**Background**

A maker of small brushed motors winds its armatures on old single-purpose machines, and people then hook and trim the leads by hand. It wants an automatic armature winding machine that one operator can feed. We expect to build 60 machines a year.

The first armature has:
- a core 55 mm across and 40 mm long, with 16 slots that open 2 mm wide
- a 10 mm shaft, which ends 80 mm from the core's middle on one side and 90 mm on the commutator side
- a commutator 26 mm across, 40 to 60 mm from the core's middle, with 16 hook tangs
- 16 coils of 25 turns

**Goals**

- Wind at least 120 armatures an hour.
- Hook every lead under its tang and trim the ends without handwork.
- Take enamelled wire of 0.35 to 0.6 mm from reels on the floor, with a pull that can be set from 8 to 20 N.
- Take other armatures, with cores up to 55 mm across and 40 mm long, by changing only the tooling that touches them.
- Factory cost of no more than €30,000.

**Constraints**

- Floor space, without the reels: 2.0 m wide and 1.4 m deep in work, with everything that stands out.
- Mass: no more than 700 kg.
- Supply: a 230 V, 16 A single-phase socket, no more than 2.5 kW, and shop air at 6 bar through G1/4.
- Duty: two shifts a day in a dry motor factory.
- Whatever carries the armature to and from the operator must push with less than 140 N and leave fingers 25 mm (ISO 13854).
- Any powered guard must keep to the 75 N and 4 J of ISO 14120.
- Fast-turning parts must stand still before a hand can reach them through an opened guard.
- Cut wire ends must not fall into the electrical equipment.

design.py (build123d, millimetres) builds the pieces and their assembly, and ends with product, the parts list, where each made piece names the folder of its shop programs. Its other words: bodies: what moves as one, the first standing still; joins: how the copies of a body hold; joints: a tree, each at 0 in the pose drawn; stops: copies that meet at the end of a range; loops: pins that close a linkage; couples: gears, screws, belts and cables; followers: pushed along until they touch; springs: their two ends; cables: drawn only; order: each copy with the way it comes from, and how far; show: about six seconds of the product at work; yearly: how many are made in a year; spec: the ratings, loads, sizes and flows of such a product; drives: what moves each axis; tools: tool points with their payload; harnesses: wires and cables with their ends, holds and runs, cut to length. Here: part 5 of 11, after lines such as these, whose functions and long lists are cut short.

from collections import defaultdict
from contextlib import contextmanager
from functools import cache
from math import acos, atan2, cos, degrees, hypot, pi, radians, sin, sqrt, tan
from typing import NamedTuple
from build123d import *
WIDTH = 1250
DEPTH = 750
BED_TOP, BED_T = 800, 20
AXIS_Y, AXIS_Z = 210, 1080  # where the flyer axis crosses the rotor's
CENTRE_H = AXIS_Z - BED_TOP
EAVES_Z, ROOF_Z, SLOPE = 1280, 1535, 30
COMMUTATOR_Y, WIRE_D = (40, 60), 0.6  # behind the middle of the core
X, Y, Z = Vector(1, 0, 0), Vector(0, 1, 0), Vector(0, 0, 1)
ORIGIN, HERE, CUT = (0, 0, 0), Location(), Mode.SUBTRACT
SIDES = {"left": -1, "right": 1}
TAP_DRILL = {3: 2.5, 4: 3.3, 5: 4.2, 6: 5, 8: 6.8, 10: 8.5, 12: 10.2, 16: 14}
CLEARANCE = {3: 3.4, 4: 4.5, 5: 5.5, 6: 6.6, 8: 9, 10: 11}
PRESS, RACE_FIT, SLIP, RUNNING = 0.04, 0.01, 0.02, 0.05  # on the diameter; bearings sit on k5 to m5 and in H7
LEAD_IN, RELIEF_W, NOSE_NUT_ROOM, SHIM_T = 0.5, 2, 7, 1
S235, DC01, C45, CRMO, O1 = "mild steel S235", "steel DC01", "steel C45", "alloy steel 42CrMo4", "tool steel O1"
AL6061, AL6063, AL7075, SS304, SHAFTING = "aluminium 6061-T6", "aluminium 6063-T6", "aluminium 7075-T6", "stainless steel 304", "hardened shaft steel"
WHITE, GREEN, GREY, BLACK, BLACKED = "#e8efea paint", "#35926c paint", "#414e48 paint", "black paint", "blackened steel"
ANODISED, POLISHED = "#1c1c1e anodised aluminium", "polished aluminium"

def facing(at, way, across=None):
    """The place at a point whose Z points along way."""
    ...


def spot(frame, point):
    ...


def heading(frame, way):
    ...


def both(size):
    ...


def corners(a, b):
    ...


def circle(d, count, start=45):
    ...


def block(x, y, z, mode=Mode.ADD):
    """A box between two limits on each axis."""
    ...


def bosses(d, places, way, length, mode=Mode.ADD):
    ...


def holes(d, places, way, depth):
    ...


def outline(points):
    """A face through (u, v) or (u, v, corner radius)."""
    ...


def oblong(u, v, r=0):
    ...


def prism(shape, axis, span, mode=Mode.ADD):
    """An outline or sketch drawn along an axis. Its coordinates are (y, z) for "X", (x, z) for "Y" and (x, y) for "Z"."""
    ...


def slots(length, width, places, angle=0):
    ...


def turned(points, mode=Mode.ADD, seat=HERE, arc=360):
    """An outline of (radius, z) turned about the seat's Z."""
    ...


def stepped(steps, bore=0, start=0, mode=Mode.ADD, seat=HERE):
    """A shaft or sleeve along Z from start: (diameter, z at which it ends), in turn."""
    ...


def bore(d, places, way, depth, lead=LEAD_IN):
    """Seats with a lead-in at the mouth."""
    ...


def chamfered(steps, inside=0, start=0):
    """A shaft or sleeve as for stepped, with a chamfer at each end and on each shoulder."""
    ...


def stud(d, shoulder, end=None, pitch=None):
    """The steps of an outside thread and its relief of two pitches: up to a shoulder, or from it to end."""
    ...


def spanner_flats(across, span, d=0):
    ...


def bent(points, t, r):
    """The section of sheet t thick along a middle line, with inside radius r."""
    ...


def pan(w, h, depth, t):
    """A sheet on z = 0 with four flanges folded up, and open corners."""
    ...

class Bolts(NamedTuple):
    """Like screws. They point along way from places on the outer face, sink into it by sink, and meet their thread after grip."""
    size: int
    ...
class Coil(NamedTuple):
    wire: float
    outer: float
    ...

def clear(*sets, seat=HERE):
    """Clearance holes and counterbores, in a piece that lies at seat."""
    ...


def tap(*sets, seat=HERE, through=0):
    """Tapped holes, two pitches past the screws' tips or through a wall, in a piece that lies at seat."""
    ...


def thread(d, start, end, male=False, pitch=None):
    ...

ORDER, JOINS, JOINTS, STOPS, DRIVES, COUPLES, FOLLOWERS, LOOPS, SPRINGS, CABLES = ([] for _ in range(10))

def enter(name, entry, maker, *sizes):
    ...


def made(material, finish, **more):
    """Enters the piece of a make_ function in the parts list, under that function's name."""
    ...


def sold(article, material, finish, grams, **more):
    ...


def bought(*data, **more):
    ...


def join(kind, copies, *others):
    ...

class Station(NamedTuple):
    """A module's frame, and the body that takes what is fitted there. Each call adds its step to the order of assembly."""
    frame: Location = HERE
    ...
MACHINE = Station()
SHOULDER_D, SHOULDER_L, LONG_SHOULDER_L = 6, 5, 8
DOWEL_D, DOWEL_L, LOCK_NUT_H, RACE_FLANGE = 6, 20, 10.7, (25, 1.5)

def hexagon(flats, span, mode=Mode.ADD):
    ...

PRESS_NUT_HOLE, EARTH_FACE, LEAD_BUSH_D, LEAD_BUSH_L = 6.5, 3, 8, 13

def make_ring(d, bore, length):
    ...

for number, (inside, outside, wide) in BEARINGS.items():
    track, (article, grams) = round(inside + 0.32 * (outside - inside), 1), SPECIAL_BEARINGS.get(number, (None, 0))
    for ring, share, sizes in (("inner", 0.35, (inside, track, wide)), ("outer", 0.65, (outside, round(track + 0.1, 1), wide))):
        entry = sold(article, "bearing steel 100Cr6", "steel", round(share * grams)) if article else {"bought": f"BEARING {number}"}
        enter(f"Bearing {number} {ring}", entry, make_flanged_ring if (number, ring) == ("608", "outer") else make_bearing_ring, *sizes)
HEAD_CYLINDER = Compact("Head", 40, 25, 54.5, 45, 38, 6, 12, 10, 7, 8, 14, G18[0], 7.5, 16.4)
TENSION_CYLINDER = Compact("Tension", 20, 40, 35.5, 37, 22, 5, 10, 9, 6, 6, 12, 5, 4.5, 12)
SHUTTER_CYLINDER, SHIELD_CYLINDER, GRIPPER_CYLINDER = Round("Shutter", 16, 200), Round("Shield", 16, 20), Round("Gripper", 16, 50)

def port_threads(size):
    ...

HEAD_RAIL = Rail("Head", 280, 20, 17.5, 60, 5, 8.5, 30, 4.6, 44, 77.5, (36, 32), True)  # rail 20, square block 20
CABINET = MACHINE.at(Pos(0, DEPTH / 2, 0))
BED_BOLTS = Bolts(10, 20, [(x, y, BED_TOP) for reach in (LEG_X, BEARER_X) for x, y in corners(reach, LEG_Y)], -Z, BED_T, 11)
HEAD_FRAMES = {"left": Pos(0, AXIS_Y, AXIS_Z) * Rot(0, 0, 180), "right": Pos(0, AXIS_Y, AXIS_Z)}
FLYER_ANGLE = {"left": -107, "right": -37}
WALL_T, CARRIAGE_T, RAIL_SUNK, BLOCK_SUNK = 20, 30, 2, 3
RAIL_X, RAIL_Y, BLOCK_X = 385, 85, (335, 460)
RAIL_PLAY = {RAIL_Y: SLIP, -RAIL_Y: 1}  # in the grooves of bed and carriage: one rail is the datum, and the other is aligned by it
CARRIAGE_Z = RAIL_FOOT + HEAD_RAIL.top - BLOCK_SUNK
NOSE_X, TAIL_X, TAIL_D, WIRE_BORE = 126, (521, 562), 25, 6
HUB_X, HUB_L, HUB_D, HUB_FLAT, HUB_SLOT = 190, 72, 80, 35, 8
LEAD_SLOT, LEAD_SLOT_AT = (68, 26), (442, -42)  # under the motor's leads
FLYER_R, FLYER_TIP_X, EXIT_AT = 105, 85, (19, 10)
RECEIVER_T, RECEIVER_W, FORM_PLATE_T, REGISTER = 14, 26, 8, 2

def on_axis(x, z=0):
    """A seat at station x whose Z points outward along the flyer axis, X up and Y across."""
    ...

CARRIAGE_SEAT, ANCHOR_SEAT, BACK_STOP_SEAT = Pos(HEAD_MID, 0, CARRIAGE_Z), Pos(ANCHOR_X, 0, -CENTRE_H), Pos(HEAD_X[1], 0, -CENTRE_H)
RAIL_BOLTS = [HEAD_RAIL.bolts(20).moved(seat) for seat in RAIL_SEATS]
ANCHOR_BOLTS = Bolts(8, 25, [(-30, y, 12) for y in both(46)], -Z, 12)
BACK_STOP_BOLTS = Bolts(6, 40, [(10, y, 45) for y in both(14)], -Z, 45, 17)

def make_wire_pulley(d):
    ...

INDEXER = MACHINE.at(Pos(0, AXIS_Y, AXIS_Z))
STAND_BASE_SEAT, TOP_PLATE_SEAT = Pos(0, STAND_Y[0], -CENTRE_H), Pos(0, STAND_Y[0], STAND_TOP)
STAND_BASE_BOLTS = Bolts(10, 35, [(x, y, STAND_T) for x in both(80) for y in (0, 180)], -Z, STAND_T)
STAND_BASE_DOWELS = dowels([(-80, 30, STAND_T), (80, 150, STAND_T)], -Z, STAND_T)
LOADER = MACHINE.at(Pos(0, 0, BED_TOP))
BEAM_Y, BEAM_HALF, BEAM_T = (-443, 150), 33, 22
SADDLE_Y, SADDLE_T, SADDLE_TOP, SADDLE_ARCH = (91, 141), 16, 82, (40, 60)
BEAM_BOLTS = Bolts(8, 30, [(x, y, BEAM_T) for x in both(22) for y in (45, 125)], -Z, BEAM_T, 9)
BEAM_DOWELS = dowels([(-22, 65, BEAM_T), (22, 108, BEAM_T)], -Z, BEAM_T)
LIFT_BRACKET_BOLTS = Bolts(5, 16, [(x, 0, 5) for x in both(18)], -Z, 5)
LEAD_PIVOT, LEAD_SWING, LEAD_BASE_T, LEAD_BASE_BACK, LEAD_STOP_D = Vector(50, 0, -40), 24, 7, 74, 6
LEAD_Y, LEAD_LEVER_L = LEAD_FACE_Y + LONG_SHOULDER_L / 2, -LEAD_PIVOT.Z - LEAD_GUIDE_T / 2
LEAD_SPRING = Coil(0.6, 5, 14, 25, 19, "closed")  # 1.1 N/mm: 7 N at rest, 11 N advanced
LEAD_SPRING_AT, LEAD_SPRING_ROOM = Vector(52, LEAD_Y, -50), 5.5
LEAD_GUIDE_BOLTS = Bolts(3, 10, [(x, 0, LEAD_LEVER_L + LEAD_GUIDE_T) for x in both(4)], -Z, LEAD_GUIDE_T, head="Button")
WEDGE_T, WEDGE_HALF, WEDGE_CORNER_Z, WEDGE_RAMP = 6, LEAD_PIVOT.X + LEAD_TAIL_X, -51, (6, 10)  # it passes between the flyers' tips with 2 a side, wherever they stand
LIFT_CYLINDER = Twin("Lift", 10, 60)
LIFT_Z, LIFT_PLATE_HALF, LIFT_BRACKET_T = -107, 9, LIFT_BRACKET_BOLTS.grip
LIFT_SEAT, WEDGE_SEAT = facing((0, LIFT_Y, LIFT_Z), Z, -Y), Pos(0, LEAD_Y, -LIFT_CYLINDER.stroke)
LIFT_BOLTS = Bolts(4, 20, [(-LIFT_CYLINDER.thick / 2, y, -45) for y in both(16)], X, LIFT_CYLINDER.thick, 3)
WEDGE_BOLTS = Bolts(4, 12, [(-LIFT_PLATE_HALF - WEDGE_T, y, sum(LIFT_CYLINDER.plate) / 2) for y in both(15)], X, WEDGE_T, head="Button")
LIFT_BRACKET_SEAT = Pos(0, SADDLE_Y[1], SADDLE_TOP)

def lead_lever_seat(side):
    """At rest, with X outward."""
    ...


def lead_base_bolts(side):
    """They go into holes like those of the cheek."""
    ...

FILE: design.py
@made("spring steel", "steel")
def make_guide_spring():
    return make_ring(LEAD_SPRING.outer, LEAD_SPRING.outer - 2 * LEAD_SPRING.wire, LEAD_SPRING.fitted_length)


@made("phosphor bronze", "bronze")
def make_guide_wedge():
    """Its ramps spread the levers' tails, and its parallel sides lock them against the pull of the wire."""
    corner, (inward, rise), top = WEDGE_CORNER_Z, WEDGE_RAMP, LIFT_Z + LIFT_CYLINDER.stroke + LIFT_CYLINDER.plate[1] + 1
    half = [(WEDGE_HALF, corner - 7), (WEDGE_HALF, corner, 2), (WEDGE_HALF - inward, corner + rise, 1), (26, corner + rise, 6), (19, top, 3)]
    with BuildPart() as wedge:
        prism(half + [(-x, z, *r) for x, z, *r in half[::-1]], "Y", both(WEDGE_T / 2))
        clear(WEDGE_BOLTS.moved(LIFT_SEAT), seat=WEDGE_SEAT)
    return wedge.part


LIFT = "twin-rod air cylinder 10 x 60, magnetic pistons"


@bought(LIFT, "aluminium", "aluminium", 170, threads=port_threads(LIFT_CYLINDER))
def make_lift_cylinder():
    size = LIFT_CYLINDER
    with BuildPart() as body:
        prism(oblong(both(size.thick / 2), both(size.wide / 2), 1), "Z", (-size.length, 0))
        for deep, wide in (((0, 2.5), 5.2), ((2.3, 4.5), 6.4)):  # T-groove for the sensors
            block([x - size.thick / 2 for x in deep], both(wide / 2), (-size.length, 0), CUT)
        holes(size.rod + 0.1, [Y * y for y in both(size.span / 2)], -Z, size.stroke + 31)
        holes(size.port, size.ports, -Y, size.port_deep)
        clear(LIFT_BOLTS)
    return body.part


@bought(LIFT, SS304, "chrome", 60, threads=[thread(4, at, at + X * 2 * LIFT_PLATE_HALF) for at in WEDGE_BOLTS.below(WEDGE_T)])
def make_lift_piston_rod():
    size = LIFT_CYLINDER
    with BuildPart() as rods:
        block(both(LIFT_PLATE_HALF), both(size.wide / 2 - 0.5), size.plate)
        bosses(size.rod, [(0, y, size.plate[0]) for y in both(size.span / 2)], -Z, size.stroke + 31)
        tap(WEDGE_BOLTS, through=2 * LIFT_PLATE_HALF)
    return rods.part


@made(S235, BLACKED)
def make_lift_bracket():
    t, lift = LIFT_BRACKET_T, (LOADER.frame * LIFT_BRACKET_SEAT).inverse() * INDEXER.frame * LIFT_SEAT
    y = lift.position.Y - (LIFT_CYLINDER.thick + t) / 2
    with BuildPart() as bracket:
        prism(bent([(-SADDLE_T / 2 - 2, t / 2), (y, t / 2), (y, lift.position.Z)], t, t), "X", both(BEAM_HALF - 5))
        clear(LIFT_BRACKET_BOLTS)
        tap(LIFT_BOLTS.moved(lift), through=t)
    return bracket.part


def fit_lead_guide(name):
    side, body = SIDES[name], f"{name} lead guide"
    form, seat = INDEXER.on(f"{name} form").at(Pos(side * HEAD_CYLINDER.stroke, 0, 0)), lead_lever_seat(side)
    base = form.put(f"{name.capitalize()} guide base", way=Y)
    form.bolt(lead_base_bolts(side))
    ends = [Vector(side * (LEAD_SPRING_AT.X + x), LEAD_Y, LEAD_SPRING_AT.Z) for x in (0, LEAD_SPRING.fitted_length)]
    spring = form.put("Guide spring", facing(ends[0], X * side), way=X * -side, travel=10)
    with form.aside(body, X * -side, travel=8, then=[Y * 40]):
        lever = form.on(body).put("Guide lever", seat)
        form.on(body).put("Lead guide", facing(spot(seat, -LEAD_PIVOT) - Y * LEAD_Y, heading(seat, Z * side), heading(seat, X)), way=heading(seat, Z))
        form.on(body).bolt(LEAD_GUIDE_BOLTS.moved(seat))
    form.put("Long pivot screw", facing(seat.position - Y * LONG_SHOULDER_L / 2, Y), way=Y)
    form.joint(body, "hinge", seat.position, Y * -side, (0, LEAD_SWING))
    STOPS.append({"joint": body, "at": 0, "between": [lever, base]})
    FOLLOWERS.append({"joint": body, "between": [lever, "Guide wedge-1"], "toward": -1})
    SPRINGS.append({"copy": spring, "from": [body, form.point(ends[0])], "to": [form.body, form.point(ends[1])]})


def fit_guide_lift():
    name, lift, saddle = "guide lift", INDEXER.at(LIFT_SEAT), LOADER.at(LIFT_BRACKET_SEAT)
    with INDEXER.aside(name, Z, travel=30, then=[Y * -65, Z * 350]):
        saddle.put("Lift bracket")
        pair = lift.cylinder(LIFT_CYLINDER, HERE, name, way=-X)
        lift.bolt(LIFT_BOLTS)
        lift.flow_valves(LIFT_CYLINDER, HERE, name, Y - Z, Y)
        for z in (25, 25 + LIFT_CYLINDER.stroke):
            join("clamp", lift.at(facing((0.3 - LIFT_CYLINDER.thick / 2, 0, -z), -X, Z)).put("Groove sensor", travel=20), pair[0])
        INDEXER.on(name).put("Guide wedge", WEDGE_SEAT, way=Y)
        lift.on(name).bolt(WEDGE_BOLTS)
    saddle.bolt(LIFT_BRACKET_BOLTS)
    lift.air_axis(name, LIFT_CYLINDER, pair, ORIGIN, Z, 300, pistons=2, after={"shield": SHIELD_CYLINDER.stroke, **{f"{side} head": HEAD_CYLINDER.stroke for side in SIDES}})


# ---------------------------------------------------------------- Tensioners
# A tensioner's origin lies on its post at the bed's top. Its plate runs back along Y, and carries the pulleys outward.
TENSIONER_X, TENSIONER_Y, TENSIONER_SWIVEL = 716, AXIS_Y - 16, {"left": 27, "right": 0}
MAST_D, MAST_Z, MAST_FOOT_W, MAST_FOOT_H, MAST_REACH = 14, (-134, 285), 34, 70, 130
CLAMP_H, CLAMP_HALF, CLAMP_SLOT_Y, TENSION_PLATE_T = 24, 13, (11, 38), 6
STUD_COLLAR = 6
GUIDE_PULLEY_Z, EYE_CLAMP_Z, EYE_AT = CENTRE_H - 18, (191, 221), (-28, AXIS_Y - TENSIONER_Y)
BRAKE_AT, TOP_PULLEY_AT, LOW_PULLEY_AT, WIPER_AT, PIGTAIL_AT = (208, 190), (140, 243), (243, 135), (190, 68), (165, 40)
DANCER_SEAT = Pos(0, 190, 136) * Rot(10, 0, 0)
# The wire leaves the dancer's pulley plumb under the post's, and runs into that within 3 degrees over the whole swing; the swivelled unit takes the arm's inner hole.
DANCER_L, DANCER_W, DANCER_T, DANCER_SWING, DANCER_STOP_R = {"left": 147, "right": 158}, 12, 6, 25, 50
DANCER_BUFFER_D, DANCER_BUFFER_L, DANCER_BUFFER_R = 25, 10, 122
DANCER_BUFFER_AT = tuple(spot(DANCER_SEAT, (0, -DANCER_BUFFER_R, -(DANCER_W + DANCER_BUFFER_D) / 2)))[1:]
DANCER_PIN_AT = spot(DANCER_SEAT * Rot(-DANCER_SWING, 0, 0), (0, -DANCER_STOP_R, DANCER_W / 2 + 2))  # over the arm, at the end of its swing
DANCER_PIVOT_D, DANCER_BUSH_D, DANCER_HUB_L, DANCER_PLAY, SPRING_PIN_D, SPRING_PIN_SEAT = 10, 14, 15, 0.5, 8, 6
DANCER_SENSOR_AT = tuple(spot(DANCER_SEAT, (0, -98, -3)))[1:]  # behind the arm's lower edge: it sees the arm only within 2 degrees of the buffer
BRAKE_WHEEL_Z, BRAKE_WHEEL_W, BRAKE_FLATS, BRAKE_DOG = 11, 10, 7, 3
BRAKE_TREAD_R, BRAKE_TYRE_T = 29, 2
SPRING_X, SPRING_R, SPRING_EYE_L, SPRING_WIRE, SPRING_GROOVE_D = 38, 135, 36, 1.3, 5
SPRING_TOP = spot(DANCER_SEAT, (0, -SPRING_R, 0))
SHELF_T = 15
SPRING_FOOT = MAST_Z[0] - SHELF_T + TENSION_CYLINDER.proud + TENSION_CYLINDER.stroke + SPRING_EYE_L
SPRING_L = round(SPRING_TOP.Z + (SPRING_GROOVE_D + SPRING_WIRE) / 2 - SPRING_FOOT, 1)
MAST_FOOT_BOLTS = Bolts(8, 40, [(x - MAST_REACH, 0, 20) for x in (12, 32)], -Z, 20)
TONGUE_BOLTS = Bolts(5, 20, [(CLAMP_HALF, y, MAST_FOOT_H + CLAMP_H / 2) for y in (18, 30)], -X, CLAMP_HALF + TENSION_PLATE_T / 2, 5)  # sunk, for the dancer's pulley to pass
BRAKE_BOLTS = Bolts(3, 10, [(x, y, TENSION_PLATE_T) for x, y in circle(26, 2, 0)], -Z, TENSION_PLATE_T, head="Button")
SHELF_BOLT = Bolts(8, 25, [(0, 0, -SHELF_T)], Z, SHELF_T - REGISTER)
SHELF_R, EYE_R = hypot(SPRING_X, SPRING_TOP.Y), hypot(*EYE_AT)
TENSION_CYLINDER_SEAT = Pos(0, SHELF_R, -SHELF_T)
TENSION_BOLTS = TENSION_CYLINDER.bolts(16, SHELF_T, 7).moved(TENSION_CYLINDER_SEAT)


def mast_screw(z, way=Y):
    return Bolts(6, 10, [Z * z - way * ((MAST_D - RUNNING) / 2 + 10)], way, head="Set")


@made(AL6061, ANODISED)
def make_tensioner_foot():
    with BuildPart() as foot:
        prism([(-MAST_REACH, 0), (33, 0, 4), (33, 20, 4), (22, 28, 8), (22, MAST_FOOT_H, 6), (-62, MAST_FOOT_H, 6), (-80, 20, 8), (-MAST_REACH, 20)], "Y", both(MAST_FOOT_W / 2))
        bore(MAST_D, [Z * MAST_FOOT_H], -Z, MAST_FOOT_H)
        holes(6, [Z * MAST_FOOT_H / 2], -Y, MAST_FOOT_W / 2)
        clear(MAST_FOOT_BOLTS)
    return foot.part


@made(C45, "chrome")
def make_tensioner_post():
    length, flat = MAST_Z[1] - MAST_Z[0], GUIDE_PULLEY_Z - MAST_Z[0]
    with BuildPart() as post:
        chamfered([(MAST_D - RUNNING, length)], start=-REGISTER)
        block(both(MAST_D), (-MAST_D, 1 - MAST_D / 2), (flat - 10, length), CUT)
        holes(5, [(0, -MAST_D, flat)], Y, 2 * MAST_D)
        tap(SHELF_BOLT)
    return post.part


@made(AL6061, ANODISED)
def make_tensioner_clamp():
    seat = Pos(0, 0, MAST_FOOT_H)
    with BuildPart() as clamp:
        prism(oblong(both(CLAMP_HALF), (-17, CLAMP_SLOT_Y[1]), 3), "Z", (0, CLAMP_H))
        block(both(TENSION_PLATE_T / 2), CLAMP_SLOT_Y, (0, CLAMP_H), CUT)
        bore(MAST_D, [ORIGIN], Z, CLAMP_H)
        holes(6, [Z * CLAMP_H / 2], -Y, 17)
        clear(TONGUE_BOLTS, seat=seat)
        tap(TONGUE_BOLTS, seat=seat, through=CLAMP_HALF)
    return clamp.part


@made(AL6061, "aluminium", threads=[thread(8, *[(x, *DANCER_SENSOR_AT) for x in both(TENSION_PLATE_T / 2)], pitch=1)])
def make_tensioner_plate():
    half, low, high = TENSION_PLATE_T / 2, MAST_FOOT_H + 1, MAST_FOOT_H + CLAMP_H
    with BuildPart() as plate:
        prism([(12, low), (120, low, 8), (150, 30, 8), (222, 30, 8), (262, 120, 8), (240, 225, 8), (160, 262, 8), (125, 262, 8), (125, 128, 12), (85, 128, 8), (55, high, 12), (12, high)], "X", both(half))
        for d, places in ((5, (TOP_PULLEY_AT, LOW_PULLEY_AT)), (8, (tuple(DANCER_SEAT.position)[1:], DANCER_SENSOR_AT, DANCER_BUFFER_AT)), (CLEARANCE[6], [WIPER_AT]), (10, [BRAKE_AT]),
                          (4, (PIGTAIL_AT, tuple(DANCER_PIN_AT)[1:]))):
            holes(d, [(-half, *at) for at in places], X, TENSION_PLATE_T)
        clear(TONGUE_BOLTS, BRAKE_BOLTS.moved(facing((-half, *BRAKE_AT), X)))
    return plate.part


GUIDE_PULLEY = "ceramic wire pulley 40 with ball bearing, on an M5 stud"
enter("Guide pulley", sold(GUIDE_PULLEY, "alumina", "#2a1020 plastic", 22), make_wire_pulley, 40)


@bought(GUIDE_PULLEY, "steel", BLACKED, 8, threads=[thread(5, Z * -(4 + STUD_COLLAR), Z * -(10 + STUD_COLLAR), True)])
def make_guide_pulley_stud():
    with BuildPart() as axle:
        stepped([(5, -4 - STUD_COLLAR), (10, -4), (5, 4), (11, 7)], start=-10 - STUD_COLLAR)
    return axle.part


BRAKE = "magnetic powder brake 50 with shaft, 24 V 5 W, 0.5 N m, for steady slip"  # the brake driver sets its drag: with the felts 6 to 23 N, for wire of 0.3 to 0.7
# A rotor draws 32 m of wire over it in a cycle of 25 s: 22 W at full drag, which warms brake and plate by 30 K. It has no lining to wear, and its drag follows its current alone.
BRAKE_D, BRAKE_COIL_L, BRAKE_L = 50, 18, 34  # the coil next to the plate is wider than the 36 of its cap, as no slimmer brake sheds that heat


@bought(BRAKE, "steel", "steel", 340, threads=[thread(3, at, at - Z * 6) for at in BRAKE_BOLTS.below(TENSION_PLATE_T)])
def make_wire_brake():
    with BuildPart() as brake:
        stepped([(36, -BRAKE_COIL_L), (BRAKE_D, 0)], start=-BRAKE_L)
        holes(8.1, [ORIGIN], -Z, 26)
        tap(BRAKE_BOLTS, through=6)
    return brake.part


@bought(BRAKE, "steel", "steel", 19, threads=[thread(6, Z * 21, Z * 34, True)])
def make_wire_brake_shaft():
    with BuildPart() as shaft:
        stepped([(8, BRAKE_WHEEL_Z + BRAKE_DOG)], start=-25)
        spanner_flats(BRAKE_FLATS - RUNNING, (BRAKE_WHEEL_Z - 1, BRAKE_WHEEL_Z + BRAKE_DOG))
        stepped([(6, 34)], start=BRAKE_WHEEL_Z + BRAKE_DOG)
    return shaft.part


@made(AL6061, "#2a1020 anodised aluminium")
def make_brake_wheel():
    wall = (BRAKE_WHEEL_W - BRAKE_TYRE_T) / 2
    with BuildPart() as wheel:
        half = [(3.05, 0), (33, 0), (33, 1.5), (BRAKE_TREAD_R, wall), (BRAKE_TREAD_R - BRAKE_TYRE_T, wall)]
        turned(half + [(r, BRAKE_WHEEL_W - z) for r, z in half[::-1]])
        prism(slots(16, BRAKE_FLATS, [(0, 0)], 90), "Z", (0, BRAKE_DOG), CUT)  # takes the flats of the brake's shaft
    return wheel.part


@bought("square-section ring 52 x 2, 70 Shore A", "rubber NBR", "black rubber", 0.9)
def make_brake_tyre():
    """It is stretched into the wheel's groove, and grips the waxed enamel, which would slide on the metal."""
    return make_ring(2 * BRAKE_TREAD_R, 2 * (BRAKE_TREAD_R - BRAKE_TYRE_T), BRAKE_TYRE_T)


@bought("fluted knob 36, M6", "PA6", "#b5a52e plastic", 14, threads=[thread(6, ORIGIN, Z * 15)])
def make_brake_knob():
    with BuildPart() as knob:
        stepped([(20, 6), (36, 18)])
        holes(7, [(x, y, 6) for x, y in circle(39, 8)], Z, 12)
        holes(6, [ORIGIN], Z, 15)
    return knob.part


@made(AL6061, "aluminium")
def make_dancer_arm():
    length = max(DANCER_L.values())
    with BuildPart() as arm:
        prism(slots(length + DANCER_W, DANCER_W, [(-length / 2, 0)]), "X", (0, DANCER_T))
        bosses(DANCER_BUSH_D + 8, [ORIGIN], X, DANCER_T)
        fillet(arm.edges().filter_by(Axis.X).filter_by_position(Axis.Y, -10, -5), 8)
        bosses(DANCER_BUSH_D + 8, [ORIGIN], X, DANCER_HUB_L)
        bore(DANCER_BUSH_D, [X * DANCER_HUB_L], -X, DANCER_HUB_L)
        holes(SPRING_PIN_SEAT, [Y * -SPRING_R], X, DANCER_T)
        holes(5, [Y * -reach for reach in DANCER_L.values()], X, DANCER_T)  # M5 for the pulley's stud
    return arm.part


enter("Dancer bush", sold("sintered bronze bush 10 x 14 x 15", "sintered bronze", "bronze", 8), make_ring, DANCER_BUSH_D + PRESS, DANCER_PIVOT_D + RUNNING, DANCER_HUB_L)

@bought("shoulder screw 10 x 16, M8", CRMO, BLACKED, 22, threads=[thread(8, ORIGIN, Z * -13, True)])
def make_dancer_pivot():
    shoulder = DANCER_HUB_L + 2 * DANCER_PLAY
    with BuildPart() as screw:
        stepped([(8, 0), (DANCER_PIVOT_D, shoulder), (16, shoulder + 7)], start=-13)
        hexagon(5, (shoulder + 3, shoulder + 7), CUT)
    return screw.part


@bought("polyurethane stop roller 25 x 10, 80 Shore A, on a steel core with stud M8", "steel and PU", "black rubber", 14, threads=[thread(8, ORIGIN, Z * -TENSION_PLATE_T, True)])
def make_dancer_buffer():
    """It takes the 2.1 J of a wire break at full tension with 0.9 kN, close to the pulley, so that the arm bears under 180 MPa."""
    with BuildPart() as buffer:
        stepped([(8, 0), (DANCER_BUFFER_D, DANCER_BUFFER_L)], start=-TENSION_PLATE_T)
        hexagon(4, (DANCER_BUFFER_L - 4, DANCER_BUFFER_L), CUT)
    return buffer.part


DANCER_X = TENSION_PLATE_T / 2 + DANCER_PLAY  # its inner face


@made(C45, BLACKED)
def make_spring_pin():
    """The spring's upper loop goes over its head, and hangs in the groove."""
    groove = DANCER_X + SPRING_X
    with BuildPart() as pin:
        chamfered([(SPRING_PIN_SEAT + PRESS, 0), (SPRING_PIN_D, groove - 1, 0.3), (SPRING_GROOVE_D, groove + 1, 0), (SPRING_PIN_D - 1, groove + 4)], start=-DANCER_T)
    return pin.part


# The tension rod chooses the dancer's range: out, the arm floats clear of its sensor from 5 to 15.5 N of wire tension; drawn, from 14 to 24. It is drawn for 15 and over.
DANCER_SPRING = Coil(SPRING_WIRE, 9.5, 112, 166, SPRING_L, "hooks")  # 0.47 N/mm: 8 N as drawn, 54 N with the rod drawn and the dancer up


@made("spring steel", BLACKED)
def make_dancer_spring():
    outer, mean, half = DANCER_SPRING.outer, DANCER_SPRING.outer - SPRING_WIRE, SPRING_WIRE / 2
    with BuildPart() as spring:
        stepped([(outer, SPRING_L - mean + half)], mean - SPRING_WIRE, start=mean - half)
        for loop, root in ((mean / 2, mean), (SPRING_L - mean / 2, SPRING_L - mean)):
            block(both(mean / 2), both(half), (root - half, root + SPRING_WIRE))
            stepped([(outer, half)], mean - SPRING_WIRE, start=-half, seat=facing(Z * loop, Y))
        block(both(outer), both(outer), (0, SPRING_L), Mode.INTERSECT)  # its length is taken to the middle of the wire
    return spring.part


@made(C45, "chrome")
def make_spring_eye():
    """The spring's lower loop is hooked through its tongue."""
    tongue = (SPRING_EYE_L - 4, SPRING_EYE_L + 3.5)
    with BuildPart() as eye:
        chamfered([*stud(6, 0), (10, tongue[0]), (7, tongue[1])], start=-11)
        spanner_flats(2, tongue, 7)
        holes(2.5, [(-1, 0, SPRING_EYE_L - 0.45)], X, 2)
    return eye.part


@made(AL6061, ANODISED)
def make_tensioner_shelf():
    with BuildPart() as shelf:
        prism(oblong(both(20), (-18, SHELF_R + 20), 6), "Z", (-SHELF_T, 0))
        holes(12, [TENSION_CYLINDER_SEAT.position], Z, SHELF_T)
        holes(MAST_D, [ORIGIN], -Z, REGISTER)
        clear(SHELF_BOLT, TENSION_BOLTS)
    return shelf.part


@made(AL6061, ANODISED)
def make_eye_clamp():
    high = EYE_CLAMP_Z[1] - EYE_CLAMP_Z[0]
    with BuildPart() as clamp:
        prism(oblong(both(11), (-15, EYE_R + 10), 4), "Z", (0, high))
        bore(MAST_D, [ORIGIN], Z, high)
        holes(12, [Y * EYE_R], Z, high)
        holes(6, [Z * high / 2], -Y, 15)
    return clamp.part


@made(C45, "chrome")
def make_eye_post():
    eye = CENTRE_H - EYE_CLAMP_Z[0]
    with BuildPart() as post:
        chamfered([(12 + PRESS, EYE_CLAMP_Z[1] - EYE_CLAMP_Z[0]), (13, eye + 9)])
        for side in both(1):
            block((4 * side, 7 * side), both(7), (eye - 9, eye + 9), CUT)
        holes(6, [(-6, 0, eye)], X, 12)
    return post.part


WIPER_SEAT_Z, FELT_T, WIPER_DISC_T, WIPER_SPRING_L, WIPER_LIFT = 25, 3, 5, 32, 14
WIPER_SLEEVE_D, WIPER_SLEEVE_BORE, WIPER_SLEEVE_L, WIPER_SLEEVE_SEAT, WIPER_RECESS = 10, 6.4, 10, (10.2, 2.5), (10.5, 3)
WIPER_SPRING = Coil(1, 12, 6, 42, WIPER_SPRING_L, "closed")  # 13 N on the felts


@made(C45, BLACKED)
def make_wiper_stud():
    """The bolt draws it against the plate, and goes on to carry felts, spring and thumb nut."""
    with BuildPart() as seat:
        chamfered([(18, WIPER_SEAT_Z - 4), (32, WIPER_SEAT_Z)], 6)
        holes(CLEARANCE[6], [ORIGIN], Z, WIPER_SEAT_Z - 12)
        holes(WIPER_SLEEVE_SEAT[0], [Z * WIPER_SEAT_Z], -Z, WIPER_SLEEVE_SEAT[1])
    return seat.part


@bought("polished alumina tube 10 x 6.4 x 10", "alumina", "#8a3a58 plastic", 2)
def make_wiper_sleeve():
    """It covers the bolt from stud to disc, and the wire runs on it between the felts."""
    return make_ring(WIPER_SLEEVE_D, WIPER_SLEEVE_BORE, WIPER_SLEEVE_L)


@cache
def make_wiper_bolt():
    with BuildPart() as bolt:
        bosses(6, [ORIGIN], -Z, 90)
        hexagon(10, (0, 4))
    return bolt.part


enter("Wiper bolt", {"bought": "ISO4017 M6x90", "finish": BLACKED}, make_wiper_bolt)


@made("felt", "#c9a878 felt")
def make_wiper_felt():
    with BuildPart() as felt:
        stepped([(30, FELT_T)], WIPER_SLEEVE_D)
    return felt.part


@made(C45, BLACKED)
def make_wiper_disc():
    """It is lifted to lay the wire between the felts. Its sleeve guides the spring, and ends the lift at the thumb nut."""
    sleeve = WIPER_DISC_T + WIPER_SPRING_L - WIPER_LIFT
    with BuildPart() as disc:
        turned([(3.1, 0), (16, 0), (16, 2), (8, WIPER_DISC_T), (4.5, WIPER_DISC_T), (4.5, sleeve - LEAD_IN), (4, sleeve), (3.1, sleeve)])
        holes(WIPER_RECESS[0], [ORIGIN], Z, WIPER_RECESS[1])
    return disc.part


@made("spring steel", "steel")
def make_wiper_spring():
    return make_ring(WIPER_SPRING.outer, WIPER_SPRING.outer - 2 * WIPER_SPRING.wire, WIPER_SPRING_L)


@bought("knurled thumb nut 30, M6", "steel", BLACKED, 30, threads=[thread(6, ORIGIN, Z * 15)])
def make_wiper_nut():
    with BuildPart() as nut:
        turned([(3, 0), (6.5, 0), (6.5, 7), (15, 10), (15, 15), (3, 15)])
    return nut.part


@bought("wire inlet guide, ceramic ring on an M4 stem", SS304, BLACKED, 6, threads=[thread(4, ORIGIN, Z * -TENSION_PLATE_T, True)])
def make_inlet_guide():
    with BuildPart() as guide:
        stepped([(4, 0), (8, 4), (4, 23)], start=-TENSION_PLATE_T)
        stepped([(14, 3)], 5, -3, seat=facing(Z * (WIPER_SEAT_Z + FELT_T), Y))
    return guide.part


def tensioner_frame(side):
    return Pos(side * TENSIONER_X, TENSIONER_Y, BED_TOP)


def tensioner_foot_frame(side):
    return tensioner_frame(side) * facing(ORIGIN, Z, X * side)


def fit_guide_pulley(station, at, way):
    station.unit(["Guide pulley stud", "Guide pulley"], facing(Vector(at) + way * (STUD_COLLAR + 4), way), way=way, travel=20)


def fit_wiper(name, wiper):
    face = WIPER_SEAT_Z + 2 * FELT_T
    seats = [Z * (face + WIPER_DISC_T + z) for z in (0, WIPER_SPRING_L)]
    join("glue", wiper.put("Wiper stud"), wiper.put("Wiper sleeve", Pos(0, 0, WIPER_SEAT_Z - WIPER_SLEEVE_SEAT[1])))
    wiper.put("Wiper bolt", facing(Z * -TENSION_PLATE_T, -Z), way=-Z, travel=95)
    felts = [wiper.put("Wiper felt", Pos(0, 0, WIPER_SEAT_Z + z), travel=70) for z in (0, FELT_T)]
    disc = wiper.on(name).put("Wiper disc", Pos(0, 0, face), travel=70)
    spring, nut = (wiper.put(piece, Pos(at), travel=70) for piece, at in zip(("Wiper spring", "Wiper nut"), seats))
    wiper.joint(name, "slide", seats[0], Z, (0, WIPER_LIFT))
    STOPS.extend([{"joint": name, "at": 0, "between": [disc, felts[1]]}, {"joint": name, "at": WIPER_LIFT, "between": [disc, nut]}])
    SPRINGS.append({"copy": spring, "from": [name, wiper.point(seats[0])], "to": [wiper.body, wiper.point(seats[1])]})


def fit_tensioner_plate(name, unit):
    side, half = SIDES[name], TENSION_PLATE_T / 2
    out = X * side

    def outside(at):
        return unit.at(facing((side * half, *at), out))

    plate = unit.put("Tensioner plate")
    stops = outside(DANCER_BUFFER_AT).put("Dancer buffer"), unit.put("Dowel 4x12", facing(DANCER_PIN_AT - out * half, out), way=out)
    join("press", stops[1], plate)
    for at in (TOP_PULLEY_AT, LOW_PULLEY_AT):
        fit_guide_pulley(unit, (side * half, *at), out)
    brake = outside(BRAKE_AT).at(Pos(0, 0, -TENSION_PLATE_T))
    wheel = brake.on(f"{name} brake wheel")
    brake.unit(["Wire brake", "Wire brake shaft"], moving=wheel.body, way=-Z)
    brake.bolt(BRAKE_BOLTS)
    wheel.put("Brake wheel", Pos(0, 0, BRAKE_WHEEL_Z))
    wheel.lay("Brake tyre", Pos(0, 0, BRAKE_WHEEL_Z + (BRAKE_WHEEL_W - BRAKE_TYRE_T) / 2), "opened")  # stretched over the rim
    wheel.put("Brake knob", Pos(0, 0, BRAKE_WHEEL_Z + BRAKE_WHEEL_W))
    brake.joint(wheel.body, "hinge", ORIGIN, Z)
    fit_wiper(f"{name} wiper", outside(WIPER_AT))
    outside(PIGTAIL_AT).put("Inlet guide")
    dancer = unit.on(f"{name} dancer").at(DANCER_SEAT)
    arm = dancer.put("Dancer arm", facing(out * DANCER_X, Z * side, out), way=out)
    join("press", dancer.put("Dancer bush", facing(out * DANCER_X, out), way=out), arm)
    unit.at(DANCER_SEAT).put("Dancer pivot", facing(out * half, out), way=out)
    outside(DANCER_SENSOR_AT).put("Dancer sensor", Pos(0, 0, -TENSION_PLATE_T), way=-Z)  # the arm falls before it when the wire breaks
    join("press", dancer.put("Spring pin", facing((side * DANCER_X, -SPRING_R, 0), -out), way=-out), arm)
    fit_guide_pulley(dancer, (side * (DANCER_X + DANCER_T), -DANCER_L[name], 0), out)
    unit.joint(dancer.body, "hinge", DANCER_SEAT.position + out * DANCER_X, -X, (0, DANCER_SWING), holds_by="load")
    STOPS.extend({"joint": dancer.body, "at": at, "between": [arm, stop]} for at, stop in zip((0, DANCER_SWING), stops))


def fit_tensioner(name):
    side = SIDES[name]
    mast, foot = Station(tensioner_frame(side)), Station(tensioner_foot_frame(side))
    unit = mast.at(Rot(0, 0, TENSIONER_SWIVEL[name]))
    foot.put("Tensioner foot")
    foot.bolt(MAST_FOOT_BOLTS)
    mast.put("Tensioner post", Pos(0, 0, MAST_Z[0]) * Rot(0, 0, 180), travel=200)
    foot.bolt(mast_screw(MAST_FOOT_H / 2))
    unit.put("Tensioner clamp", Pos(0, 0, MAST_FOOT_H), travel=220)
    unit.bolt(mast_screw(MAST_FOOT_H + CLAMP_H / 2))
    with unit.aside(f"{name} tensioner", Y):
        fit_tensioner_plate(name, unit)
    unit.bolt(TONGUE_BOLTS)
    eye = Vector(side * EYE_AT[0], EYE_AT[1], 0)
    clamp = mast.at(Pos(0, 0, EYE_CLAMP_Z[0]) * Rot(0, 0, degrees(atan2(-eye.X, eye.Y))))
    holder = clamp.put("Eye clamp", travel=100)
    clamp.bolt(mast_screw((EYE_CLAMP_Z[1] - EYE_CLAMP_Z[0]) / 2))
    post = mast.put("Eye post", Pos(eye + Z * EYE_CLAMP_Z[0]), travel=100)
    join("press", post, holder)
    join("glue", mast.put("Eyelet", facing(eye + Vector(-4 * side, 0, CENTRE_H), X * -side), way=X * -side, travel=15), post)
    fit_guide_pulley(mast, (0, MAST_D / 2 - 1, GUIDE_PULLEY_Z), Y)
    shelf, rod = unit.at(Pos(0, 0, MAST_Z[0]) * Rot(0, 0, degrees(atan2(side * SPRING_X, SPRING_TOP.Y)))), f"{name} tension rod"
    hook = unit.on(rod).at(Pos(-side * SPRING_X, SPRING_TOP.Y, SPRING_FOOT) * Rot(0, 0, 90))
    with shelf.aside(f"{name} tension cylinder", -Z):
        shelf.put("Tensioner shelf")
        pair = shelf.cylinder(TENSION_CYLINDER, TENSION_CYLINDER_SEAT, rod, TENSION_CYLINDER.stroke, way=-Z)
        shelf.bolt(TENSION_BOLTS)
        shelf.flow_valves(TENSION_CYLINDER, TENSION_CYLINDER_SEAT, rod, Z * 2 - X * side)
        hook.put("Spring eye", Pos(0, 0, -SPRING_EYE_L))
    shelf.bolt(SHELF_BOLT)
    shelf.air_axis(rod, TENSION_CYLINDER, pair, TENSION_CYLINDER_SEAT.position, -Z, 200)
    spring = hook.put("Dancer spring", way=Y * side, travel=20)
    SPRINGS.append({"copy": spring, "from": [rod, hook.point(ORIGIN)], "to": [f"{name} dancer", hook.point(Z * SPRING_L)]})


def thread_wire(name):
    """The winding wire: inlet, wiper, brake wheel, dancer, hollow spindle and flyer."""
    side, lie = SIDES[name], WIRE_D / 2 + 0.1
    mast, head = Station(tensioner_frame(side)), Station(HEAD_FRAMES[name], f"{name} flyer")
    unit, hub = mast.at(Rot(0, 0, TENSIONER_SWIVEL[name])), head.at(Rot(FLYER_ANGLE[name], 0, 0) * on_axis(HUB_X))
    felt_x, groove_x = (side * (TENSION_PLATE_T / 2 + x) for x in (WIPER_SEAT_Z + FELT_T, STUD_COLLAR + 4))

    def past(station, at, way):
        return [[station.body, station.point(at), station.way(Vector(way).normalized())]]

    def wrap(station, centre, axis, r, *angles):
        return [point for a in angles for point in past(station.at(facing(centre, axis) * Rot(0, 0, a)), X * (r + lie), Y * (angles[-1] - angles[0]))]

    dancer = spot(DANCER_SEAT, (side * (DANCER_X + DANCER_T + STUD_COLLAR + 4), -DANCER_L[name], 0))
    through = (past(unit, (felt_x, PIGTAIL_AT[0], 0), Z) + past(unit, (felt_x, *PIGTAIL_AT), Z) + wrap(unit, (felt_x, *WIPER_AT), X, WIPER_SLEEVE_D / 2 + 0.5, 150, 125)
               + wrap(unit, (groove_x, *LOW_PULLEY_AT), X, 17.5, -50, -10, 30) + wrap(unit, (groove_x, *BRAKE_AT), X, BRAKE_TREAD_R, *range(30, 421, 65))
               + wrap(unit, (groove_x, *TOP_PULLEY_AT), X, 17.5, 60, 110, 160) + wrap(unit.on(f"{name} dancer"), dancer, X, 17.5, -25, -100, -175)
               + wrap(mast, (0, EYE_AT[1], GUIDE_PULLEY_Z), -Y, 17.5, 90 - 90 * side, 90) + past(head, X * TAIL_X[1], -X)
               + wrap(hub, (EXIT_AT[0], 0, EXIT_AT[1]), Y, 17.5, 180, 135) + wrap(hub, (FLYER_R, 0, FLYER_TIP_X - HUB_X), Y, 9.5, -45, 30, 105)
               + past(hub, (FLYER_R - 22, 0, FLYER_TIP_X - HUB_X - 16), (-4, 0, -1)))
    CABLES.append({"d": WIRE_D, "finish": "copper", "through": through})


# ---------------------------------------------------------------- Bed
SCRAP_W, SCRAP_Y, SCRAP_T, SCRAP_DEEP, SCRAP_GAP = 118, (165, 334), 1, 12, 0.2
CABLE_HOLE_D, INDEX_HOLE_Y, CONDUIT_AT = 40, 470, (545, 92)
CABLE_HOLES = {"indexer": (0, INDEX_HOLE_Y), "motor": (0, 622), "rear": (75, 670),
               **{f"{name} {hole}": (side * x, 440) for name, side in SIDES.items() for hole, x in (("inner", 160), ("outer", 450))}}
SIGNAL_HOLE_D = 28
SIGNAL_HOLES = {"loader": (-114, 364), "lift": (114, 364), **{f"{name} {hole}": (side * x, y) for name, side in SIDES.items() for hole, x, y in (("head", 200, 290), ("stand", 114, 510), ("guard", 545, 470), ("gate", 203, 672))}}
# A split grommet shuts each hole against wire ends, once putty, which is not drawn, fills its cup round the lines: the holes that it serves, and where it is pierced, as (x, y, diameter).
GROMMETS = {
    "Indexer": (["indexer"], [(4, 0, 8), (-12, 0, 6.5)]),
    "Twin": (["motor", "rear"], [(-7, 0, 12.5), (8, 0, 10.5)]),
    "Fourfold": (["left inner"], [(8, -7, 12.5), (-8, -7, 12.5), (-5, 9, 12.5), (9, 9, 8.5)]),
    "Hose": (["right inner", "left outer", "right outer"], [(0, 0, 12.5)]),
    "Loom": (["loader", "right stand", "left gate", "right gate"], [(0, 0, 10.5)]),
    "Lead": (["left head", "right head", "left stand"], [(0, 0, 6)]),
    "Lift": (["lift"], [(5, 0, 8.5), (-6, 0, 6)]),
    "Guard": (["left guard", "right guard"], [(0, -7, 4), (0, 0, 5.5), (0, 5, 5.5)]),
}
COLLAR, COLLAR_WALL = (LEAD_SLOT[0] + HEAD_CYLINDER.stroke + 8, 36), 2  # it stays under the carriage on its whole way
COLLAR_SEATS = [frame * Pos(LEAD_SLOT_AT[0] - HEAD_CYLINDER.stroke / 2, LEAD_SLOT_AT[1], -CENTRE_H) for frame in HEAD_FRAMES.values()]
LIFTING_HOLES = [(x, y, 0) for x, y in corners(400, DEPTH / 2 - 15)]  # the guard's rails cover them
INTERLOCK_AT, INTERLOCK_D = (345, 73), 18  # the shutters' safety switches
INTERLOCK_SEATS = [Pos(x, INTERLOCK_AT[1], BED_TOP - BED_T) for x in both(INTERLOCK_AT[0])]
INTERLOCK_HOLES = [Vector(x, INTERLOCK_AT[1] - DEPTH / 2) for x in both(INTERLOCK_AT[0])]
BED_DOWELS = (STAND_BASE_DOWELS.moved(INDEXER.frame * STAND_BASE_SEAT), BEAM_DOWELS.moved(LOADER.frame))
BED_SEAT = Pos(0, DEPTH / 2, BED_TOP)
CONDUIT_THREAD, CONDUIT_FOOT = 25, Vector(CONDUIT_AT) - Y * DEPTH / 2  # M25 x 1.5


def bed_dowel_holes(depth=0):
    return [at for pins in BED_DOWELS for at in pins.moved(BED_SEAT.inverse()).below(pins.grip + depth)]


def rail_grooves():
    """They are cut in one set-up with the indexer's dowel holes."""
    middles = [(spot(BED_SEAT.inverse() * frame, (RAIL_X, y, 0)), play) for frame in HEAD_FRAMES.values() for y, play in RAIL_PLAY.items()]
    return [oblong([at.X + x for x in both(HEAD_RAIL.length / 2 + 9)], [at.Y + y for y in both((HEAD_RAIL.wide + play) / 2)], 8) for at, play in middles]


@made(S235, "#141816 paint", threads=[thread(CONDUIT_THREAD, CONDUIT_FOOT, CONDUIT_FOOT - Z * BED_T, pitch=1.5), *[thread(INTERLOCK_D, at, at - Z * BED_T, pitch=1) for at in INTERLOCK_HOLES]])
def make_bed_plate():
    seat = BED_SEAT
    on_head = [*RAIL_BOLTS, ANCHOR_BOLTS.moved(ANCHOR_SEAT), BACK_STOP_BOLTS.moved(BACK_STOP_SEAT)]
    with BuildPart() as bed:
        prism(oblong(both(WIDTH / 2), both(DEPTH / 2), 3), "Z", (-BED_T, 0))
        holes(CABLE_HOLE_D, [(x, y - DEPTH / 2, 0) for x, y in CABLE_HOLES.values()], -Z, BED_T)
        prism(slots(*COLLAR, [(seat.inverse() * at).position for at in COLLAR_SEATS]), "Z", (-BED_T, 0), CUT)
        for groove in rail_grooves():
            prism(groove, "Z", (-RAIL_SUNK, 0), CUT)
        holes(INTERLOCK_D, INTERLOCK_HOLES, -Z, BED_T)  # M18 x 1
        holes(SIGNAL_HOLE_D, [(x, y - DEPTH / 2, 0) for x, y in SIGNAL_HOLES.values()], -Z, BED_T)
        holes(CONDUIT_THREAD, [CONDUIT_FOOT], -Z, BED_T)
        holes(12, LIFTING_HOLES, -Z, BED_T)  # M12 for lifting eyes
        clear(BED_BOLTS.moved(CABINET.frame), seat=seat)
        holes(DOWEL_D, bed_dowel_holes(), -Z, BED_T)
        tap(*[bolts.moved(frame) for frame in HEAD_FRAMES.values() for bolts in on_head], STAND_BASE_BOLTS.moved(INDEXER.frame * STAND_BASE_SEAT), BEAM_BOLTS.moved(LOADER.frame),
            *[MAST_FOOT_BOLTS.moved(tensioner_foot_frame(side)) for side in both(1)], *[BRACKET_BOLTS[0].moved(at) for feet in GUARD_FEET.values() for at in feet], REAR_FOOT_BOLTS, seat=seat, through=BED_T)
    return bed.part


@made(SS304, "stainless steel")
def make_scrap_tray():
    """Two lie side by side on the closed bed, and catch the cut ends of the wires. Each slides out from under the loader's cylinder, and forward beside its beam."""
    long, wall = SCRAP_Y[1] - SCRAP_Y[0], (2 * SCRAP_T, SCRAP_DEEP)
    with BuildPart() as tray:
        pan(SCRAP_W, long, SCRAP_DEEP, SCRAP_T)
        for side in both(1):  # the walls meet closer than the thinnest wire
            block((side * SCRAP_W / 2, side * (SCRAP_W / 2 - SCRAP_T)), both(long / 2), wall)
            block(both(SCRAP_W / 2 - SCRAP_T - SCRAP_GAP), (side * long / 2, side * (long / 2 - SCRAP_T)), wall)
    return tray.part


@cache
def make_bed_grommet(name):
    (hole, *_), pierced = GROMMETS[name]
    d = CABLE_HOLE_D if hole in CABLE_HOLES else SIGNAL_HOLE_D
    with BuildPart() as grommet:
        stepped([(d + 0.2, 0), (d + 6, 2)], start=-BED_T)
        holes(d - 4, [ORIGIN], -Z, BED_T)
        for x, y, across in pierced:
            holes(across, [(x, y, 0)], Z, 2)
    return grommet.part


for name, ((hole, *_), _) in GROMMETS.items():
    size, grams = (CABLE_HOLE_D, 14) if hole in CABLE_HOLES else (SIGNAL_HOLE_D, 8)
    enter(f"{name} grommet", sold(f"split membrane grommet for a {size} hole, pierced for its lines", "rubber EPDM", "black rubber", grams), make_bed_grommet, name)


@made("PA12", "black plastic")
def make_lead_collar():
    """It lines the slot for a flyer motor's leads and stands up to the carriage, which is its lid: their gap is less than the thinnest wire."""
    with BuildPart() as collar:
        prism(slots(*[size - 0.4 for size in COLLAR], [(0, 0)]), "Z", (-BED_T, 0))
        prism(slots(*[size + 2 for size in COLLAR], [(0, 0)]), "Z", (0, CENTRE_H + CARRIAGE_Z - SCRAP_GAP))
        prism(slots(*[size - 2 * COLLAR_WALL for size in COLLAR], [(0, 0)]), "Z", (-BED_T, CENTRE_H), CUT)
    return collar.part


def fit_bed():
    with CABINET.aside("bed"):
        bed = CABINET.put("Bed plate", Pos(0, 0, BED_TOP))
        MACHINE.put("Shutter switch", *INTERLOCK_SEATS, way=-Z)
    CABINET.bolt(BED_BOLTS)
    join("glue", MACHINE.put("Lead collar", *COLLAR_SEATS), bed)
    for name, (served, _) in GROMMETS.items():
        if name != "Indexer":
            join("press", MACHINE.put(f"{name} grommet", *[Pos(*(CABLE_HOLES | SIGNAL_HOLES)[hole], BED_TOP) for hole in served]), bed)


def lay_scrap_trays():
    for side in both(1):
        seat = Pos(side * (SCRAP_W + SCRAP_GAP) / 2, sum(SCRAP_Y) / 2, BED_TOP)
        join("rests", MACHINE.put("Scrap tray", seat, way=X * side, travel=BEAM_HALF + 10, then=[Y * -DEPTH / 2]), "Bed plate-1")


# ---------------------------------------------------------------- Guard
PROFILE, SLOT_MOUTH, SLOT_LIP, SLOT_W, SLOT_FLOOR = 30, 8.2, 2.2, 16.5, 9  # slot B8
HALF = PROFILE / 2
PANE_T, PANE_IN, PANE_CORNER, PANE_NIP, SHEET_PANE_T = 8, 8.7, 63, 9, 5
POST_X, REAR_Y, ROOF_RAIL_Z = WIDTH / 2 - HALF, DEPTH - HALF, ROOF_Z - HALF
INSIDE_X, GAP_X = POST_X - HALF, 200
JAMB_X, WINDOW_Z = GAP_X + HALF, (BED_TOP + PROFILE, EAVES_Z - 2 * PROFILE)
SLOPE_L = round((ROOF_Z - EAVES_Z) / sin(radians(SLOPE)))
KNEE_Y = SLOPE_L * cos(radians(SLOPE))
SLOPE_FRAME = Pos(0, 0, EAVES_Z) * Rot(SLOPE, 0, 0)  # Y runs up the slope
RAFTER_S = (HALF / tan(radians(SLOPE)), SLOPE_L - HALF * tan(radians(SLOPE)))
SIDE_RAIL_Z, MID_POST_X, HINGE_GAP, HINGE_R, HINGE_L = 920, 203, 3, 7, 50
SIDE_BAY_Z, REAR_BAY_Z = (SIDE_RAIL_Z + HALF, ROOF_Z - PROFILE), (BED_TOP + PROFILE, ROOF_Z - PROFILE)
RIDGE_Y = KNEE_Y + PROFILE + HINGE_GAP + HALF
GATE_W, GATE_H = 2 * (MID_POST_X - HALF - HINGE_GAP), REAR_BAY_Z[1] - REAR_BAY_Z[0] - 2 * HINGE_GAP
LID_HALF, LID_FRONT, HINGE_SWING, LID_HINGE_X, HANDLE_X = INSIDE_X - 1, -1.5, 108, (-500, 0, 500), 400
TAB_X, TAB_S, TAB_T, STRAP_T = ((-550, -280, 0, 280, 550), (-550, 0, 550)), (22, SLOPE_L - 20), 4, 2  # the low row and the high one
CATCH_OFF, GATE_MAGNET_L = 22, 40
HASP_Z, HASP_R, HASP_H = 1236, EAVES_Z - HALF - 1236, 8.5
TOWER_X, HINGE_LEAD_X, LAMP_AT, LAMP_TILT = -459, LID_HINGE_X[0] - 18, (340, 1228), 28

BRACKET_BOLTS = (Bolts(6, 12, [(HALF, 0, 4.5)], -Z, 4.5, head="Button"), Bolts(6, 12, [(4.5, 0, HALF)], -X, 4.5, head="Button"))
GUARD_FEET = {name: [facing((side * x, PROFILE, BED_TOP), Z, Y) for x in (270, 530)] for name, side in SIDES.items()}
REAR_FOOT_X = 450
HINGE_BOLTS = [Bolts(6, 12, [(0, y, 6)], -Z, 6, head="Button") for y in both(HALF + HINGE_GAP / 2)]
STRAP_BOLTS = [Bolts(6, 10, [(x, 0, 3)], -Z, 3, head="Button") for x in (0, 60)]
HANDLE_BOLTS = Bolts(6, 16, [(x, 0, 40) for x in both(56)], -Z, 40, 31)
HASP_BOLTS = Bolts(4, 8, [(0, y, 1.5) for y in (-42.5, -56)], -Z, 1.5, head="Button")
KEEPER_BOLTS = Bolts(4, 8, [(x, 0, 1.5) for x in both(9)], -Z, 1.5, head="Button")
PULL_BOLTS = Bolts(5, 8, [(0, y, STRAP_T) for y in both(38)], -Z, STRAP_T, head="Button")
CATCH_BOLTS = Bolts(4, 20, [(0, y, 14) for y in both(10)], -Z, 14)
LAMP_ARM_BOLTS = Bolts(5, 10, [(0, 0, 2)], -Z, 4, head="Button")
LAMP_BOLT = Bolts(6, 12, [(0, 0, -2)], Z, 4, head="Button")
TOWER_BOLTS = Bolts(5, 10, [(x, 0, 3) for x in (20, 42)], -Z, 3, head="Button")


def core_bolts(places, way):
    """Screws through one profile, whose axis passes the places, into the tapped core of another."""
    return Bolts(8, 40, [Vector(at) - way * HALF for at in places], way, PROFILE, SLOT_FLOOR)


REAR_FOOT_BOLTS = core_bolts([(x, REAR_Y, BED_TOP + HALF) for x in both(REAR_FOOT_X)], -Z)


@cache
def profile_section():
    half = [(HALF, SLOT_MOUTH / 2), (HALF - SLOT_LIP, SLOT_MOUTH / 2), (HALF - SLOT_LIP, SLOT_W / 2), (HALF - 5.5, SLOT_W / 2), (HALF - SLOT_FLOOR, SLOT_W / 2 - 3.5)]
    with BuildSketch() as section:
        RectangleRounded(PROFILE, PROFILE, 2)
        Circle(TAP_DRILL[8] / 2, mode=CUT)
        with PolarLocations(0, 4):
            add(outline(half + [(u, -v) for u, v in half[::-1]]), mode=CUT)
    return section.sketch


def profile(length, cross=(), tapped_ends=False, mitres=(0, 0), key_holes=()):
    """A length of profile along Z. Screws cross it from +x at the stations in cross, and key holes along y; a mitre's cut rises toward +y."""
    rise = [PROFILE * tan(radians(angle)) for angle in mitres]
    with BuildPart() as bar:
        prism(profile_section(), "Z", (-abs(rise[0]), length + abs(rise[1])))
        if any(mitres):
            prism([(-PROFILE, -rise[0]), (PROFILE, rise[0]), (PROFILE, length + rise[1]), (-PROFILE, length - rise[1])], "X", both(PROFILE), Mode.INTERSECT)
        if cross:
            clear(core_bolts([Z * z for z in cross], -X))
        for z in key_holes:
            holes(7, [(0, -HALF, z)], Y, PROFILE)
        if tapped_ends:
            holes(8, [ORIGIN, Z * (length - 24)], Z, 24)
    return bar.part


def pane(points, thickness=PANE_T):
    with BuildPart() as sheet:
        prism(points, "Z", both(thickness / 2))
    return sheet.part


def bay(w, h, cut=(), back=PANE_CORNER, nipped=()):
    """A pane's outline for a clear opening; the corners in cut make room for brackets or posts, those in nipped for a screw's head."""
    points = []
    for k, (i, j) in enumerate(((-1, -1), (1, -1), (1, 1), (-1, 1))):
        x, y = i * (w / 2 + PANE_IN), j * (h / 2 + PANE_IN)
        off = PANE_NIP if k in nipped else back * (k in cut)
        points += [(x, y - j * off), (x - i * off, y)][::i * j] if off else [(x, y)]
    return points


extrusion, glazing = made(AL6063, "aluminium"), made("PC", "clear")


@extrusion
def make_front_post():
    return profile(EAVES_Z - BED_TOP + HALF * tan(radians(SLOPE)), mitres=(0, SLOPE), key_holes=[SIDE_RAIL_Z - BED_TOP])


@extrusion
def make_window_rail():
    return profile(INSIDE_X - GAP_X)


@extrusion
def make_window_jamb():
    return profile(WINDOW_Z[1] - WINDOW_Z[0])


@extrusion
def make_rear_post():
    return profile(ROOF_Z - BED_TOP, (HALF, ROOF_RAIL_Z - BED_TOP), key_holes=[SIDE_RAIL_Z - BED_TOP])


@extrusion
def make_rear_rail():
    with BuildPart() as rail:
        add(profile(2 * INSIDE_X, [INSIDE_X + x for x in both(MID_POST_X)], True))
        clear(core_bolts([Z * (INSIDE_X + x) for x in both(REAR_FOOT_X)], X))
    return rail.part


@extrusion
def make_rear_mullion():
    return profile(REAR_BAY_Z[1] - REAR_BAY_Z[0], tapped_ends=True)


@extrusion
def make_side_rail():
    return profile(DEPTH - 2 * PROFILE, [KNEE_Y - HALF], True)


@extrusion
def make_side_post():
    return profile(SIDE_BAY_Z[1] - SIDE_BAY_Z[0], tapped_ends=True)


def roof_rail(side):
    with BuildPart() as rail:
        add(profile(DEPTH - PROFILE - KNEE_Y, [HALF]))
        clear(core_bolts([Z * (RIDGE_Y - KNEE_Y)], Y * -side))
    return rail.part


@extrusion
def make_left_roof_rail():
    return roof_rail(-1)


@extrusion
def make_right_roof_rail():
    return roof_rail(1)


@extrusion
def make_ridge_rail():
    with BuildPart() as rail:
        add(profile(2 * INSIDE_X, tapped_ends=True))
        holes(LEAD_BUSH_D, [(0, -HALF, INSIDE_X + x) for x in (HINGE_LEAD_X, TOWER_X)], Y, PROFILE)  # for the leads
    return rail.part


@extrusion
def make_side_rafter():
    return profile(RAFTER_S[1] - RAFTER_S[0], mitres=(SLOPE, SLOPE))


@extrusion
def make_lid_rafter():
    with BuildPart() as rafter:
        add(profile(RAFTER_S[1] - RAFTER_S[0], mitres=(SLOPE - 90, SLOPE)))
        clear(KNEE_BOLTS[1], seat=rafter_seat(0))
    return rafter.part


@extrusion
def make_lid_rail():
    with BuildPart() as rail:
        add(profile(2 * LID_HALF))
        holes(CLEARANCE[KNEE_BOLTS[0].size], [(HALF, 0, LID_HALF + end + x) for end in both(LID_HALF - HALF) for x, _, _ in KNEE_BOLTS[0].places], -X, PROFILE)
    return rail.part
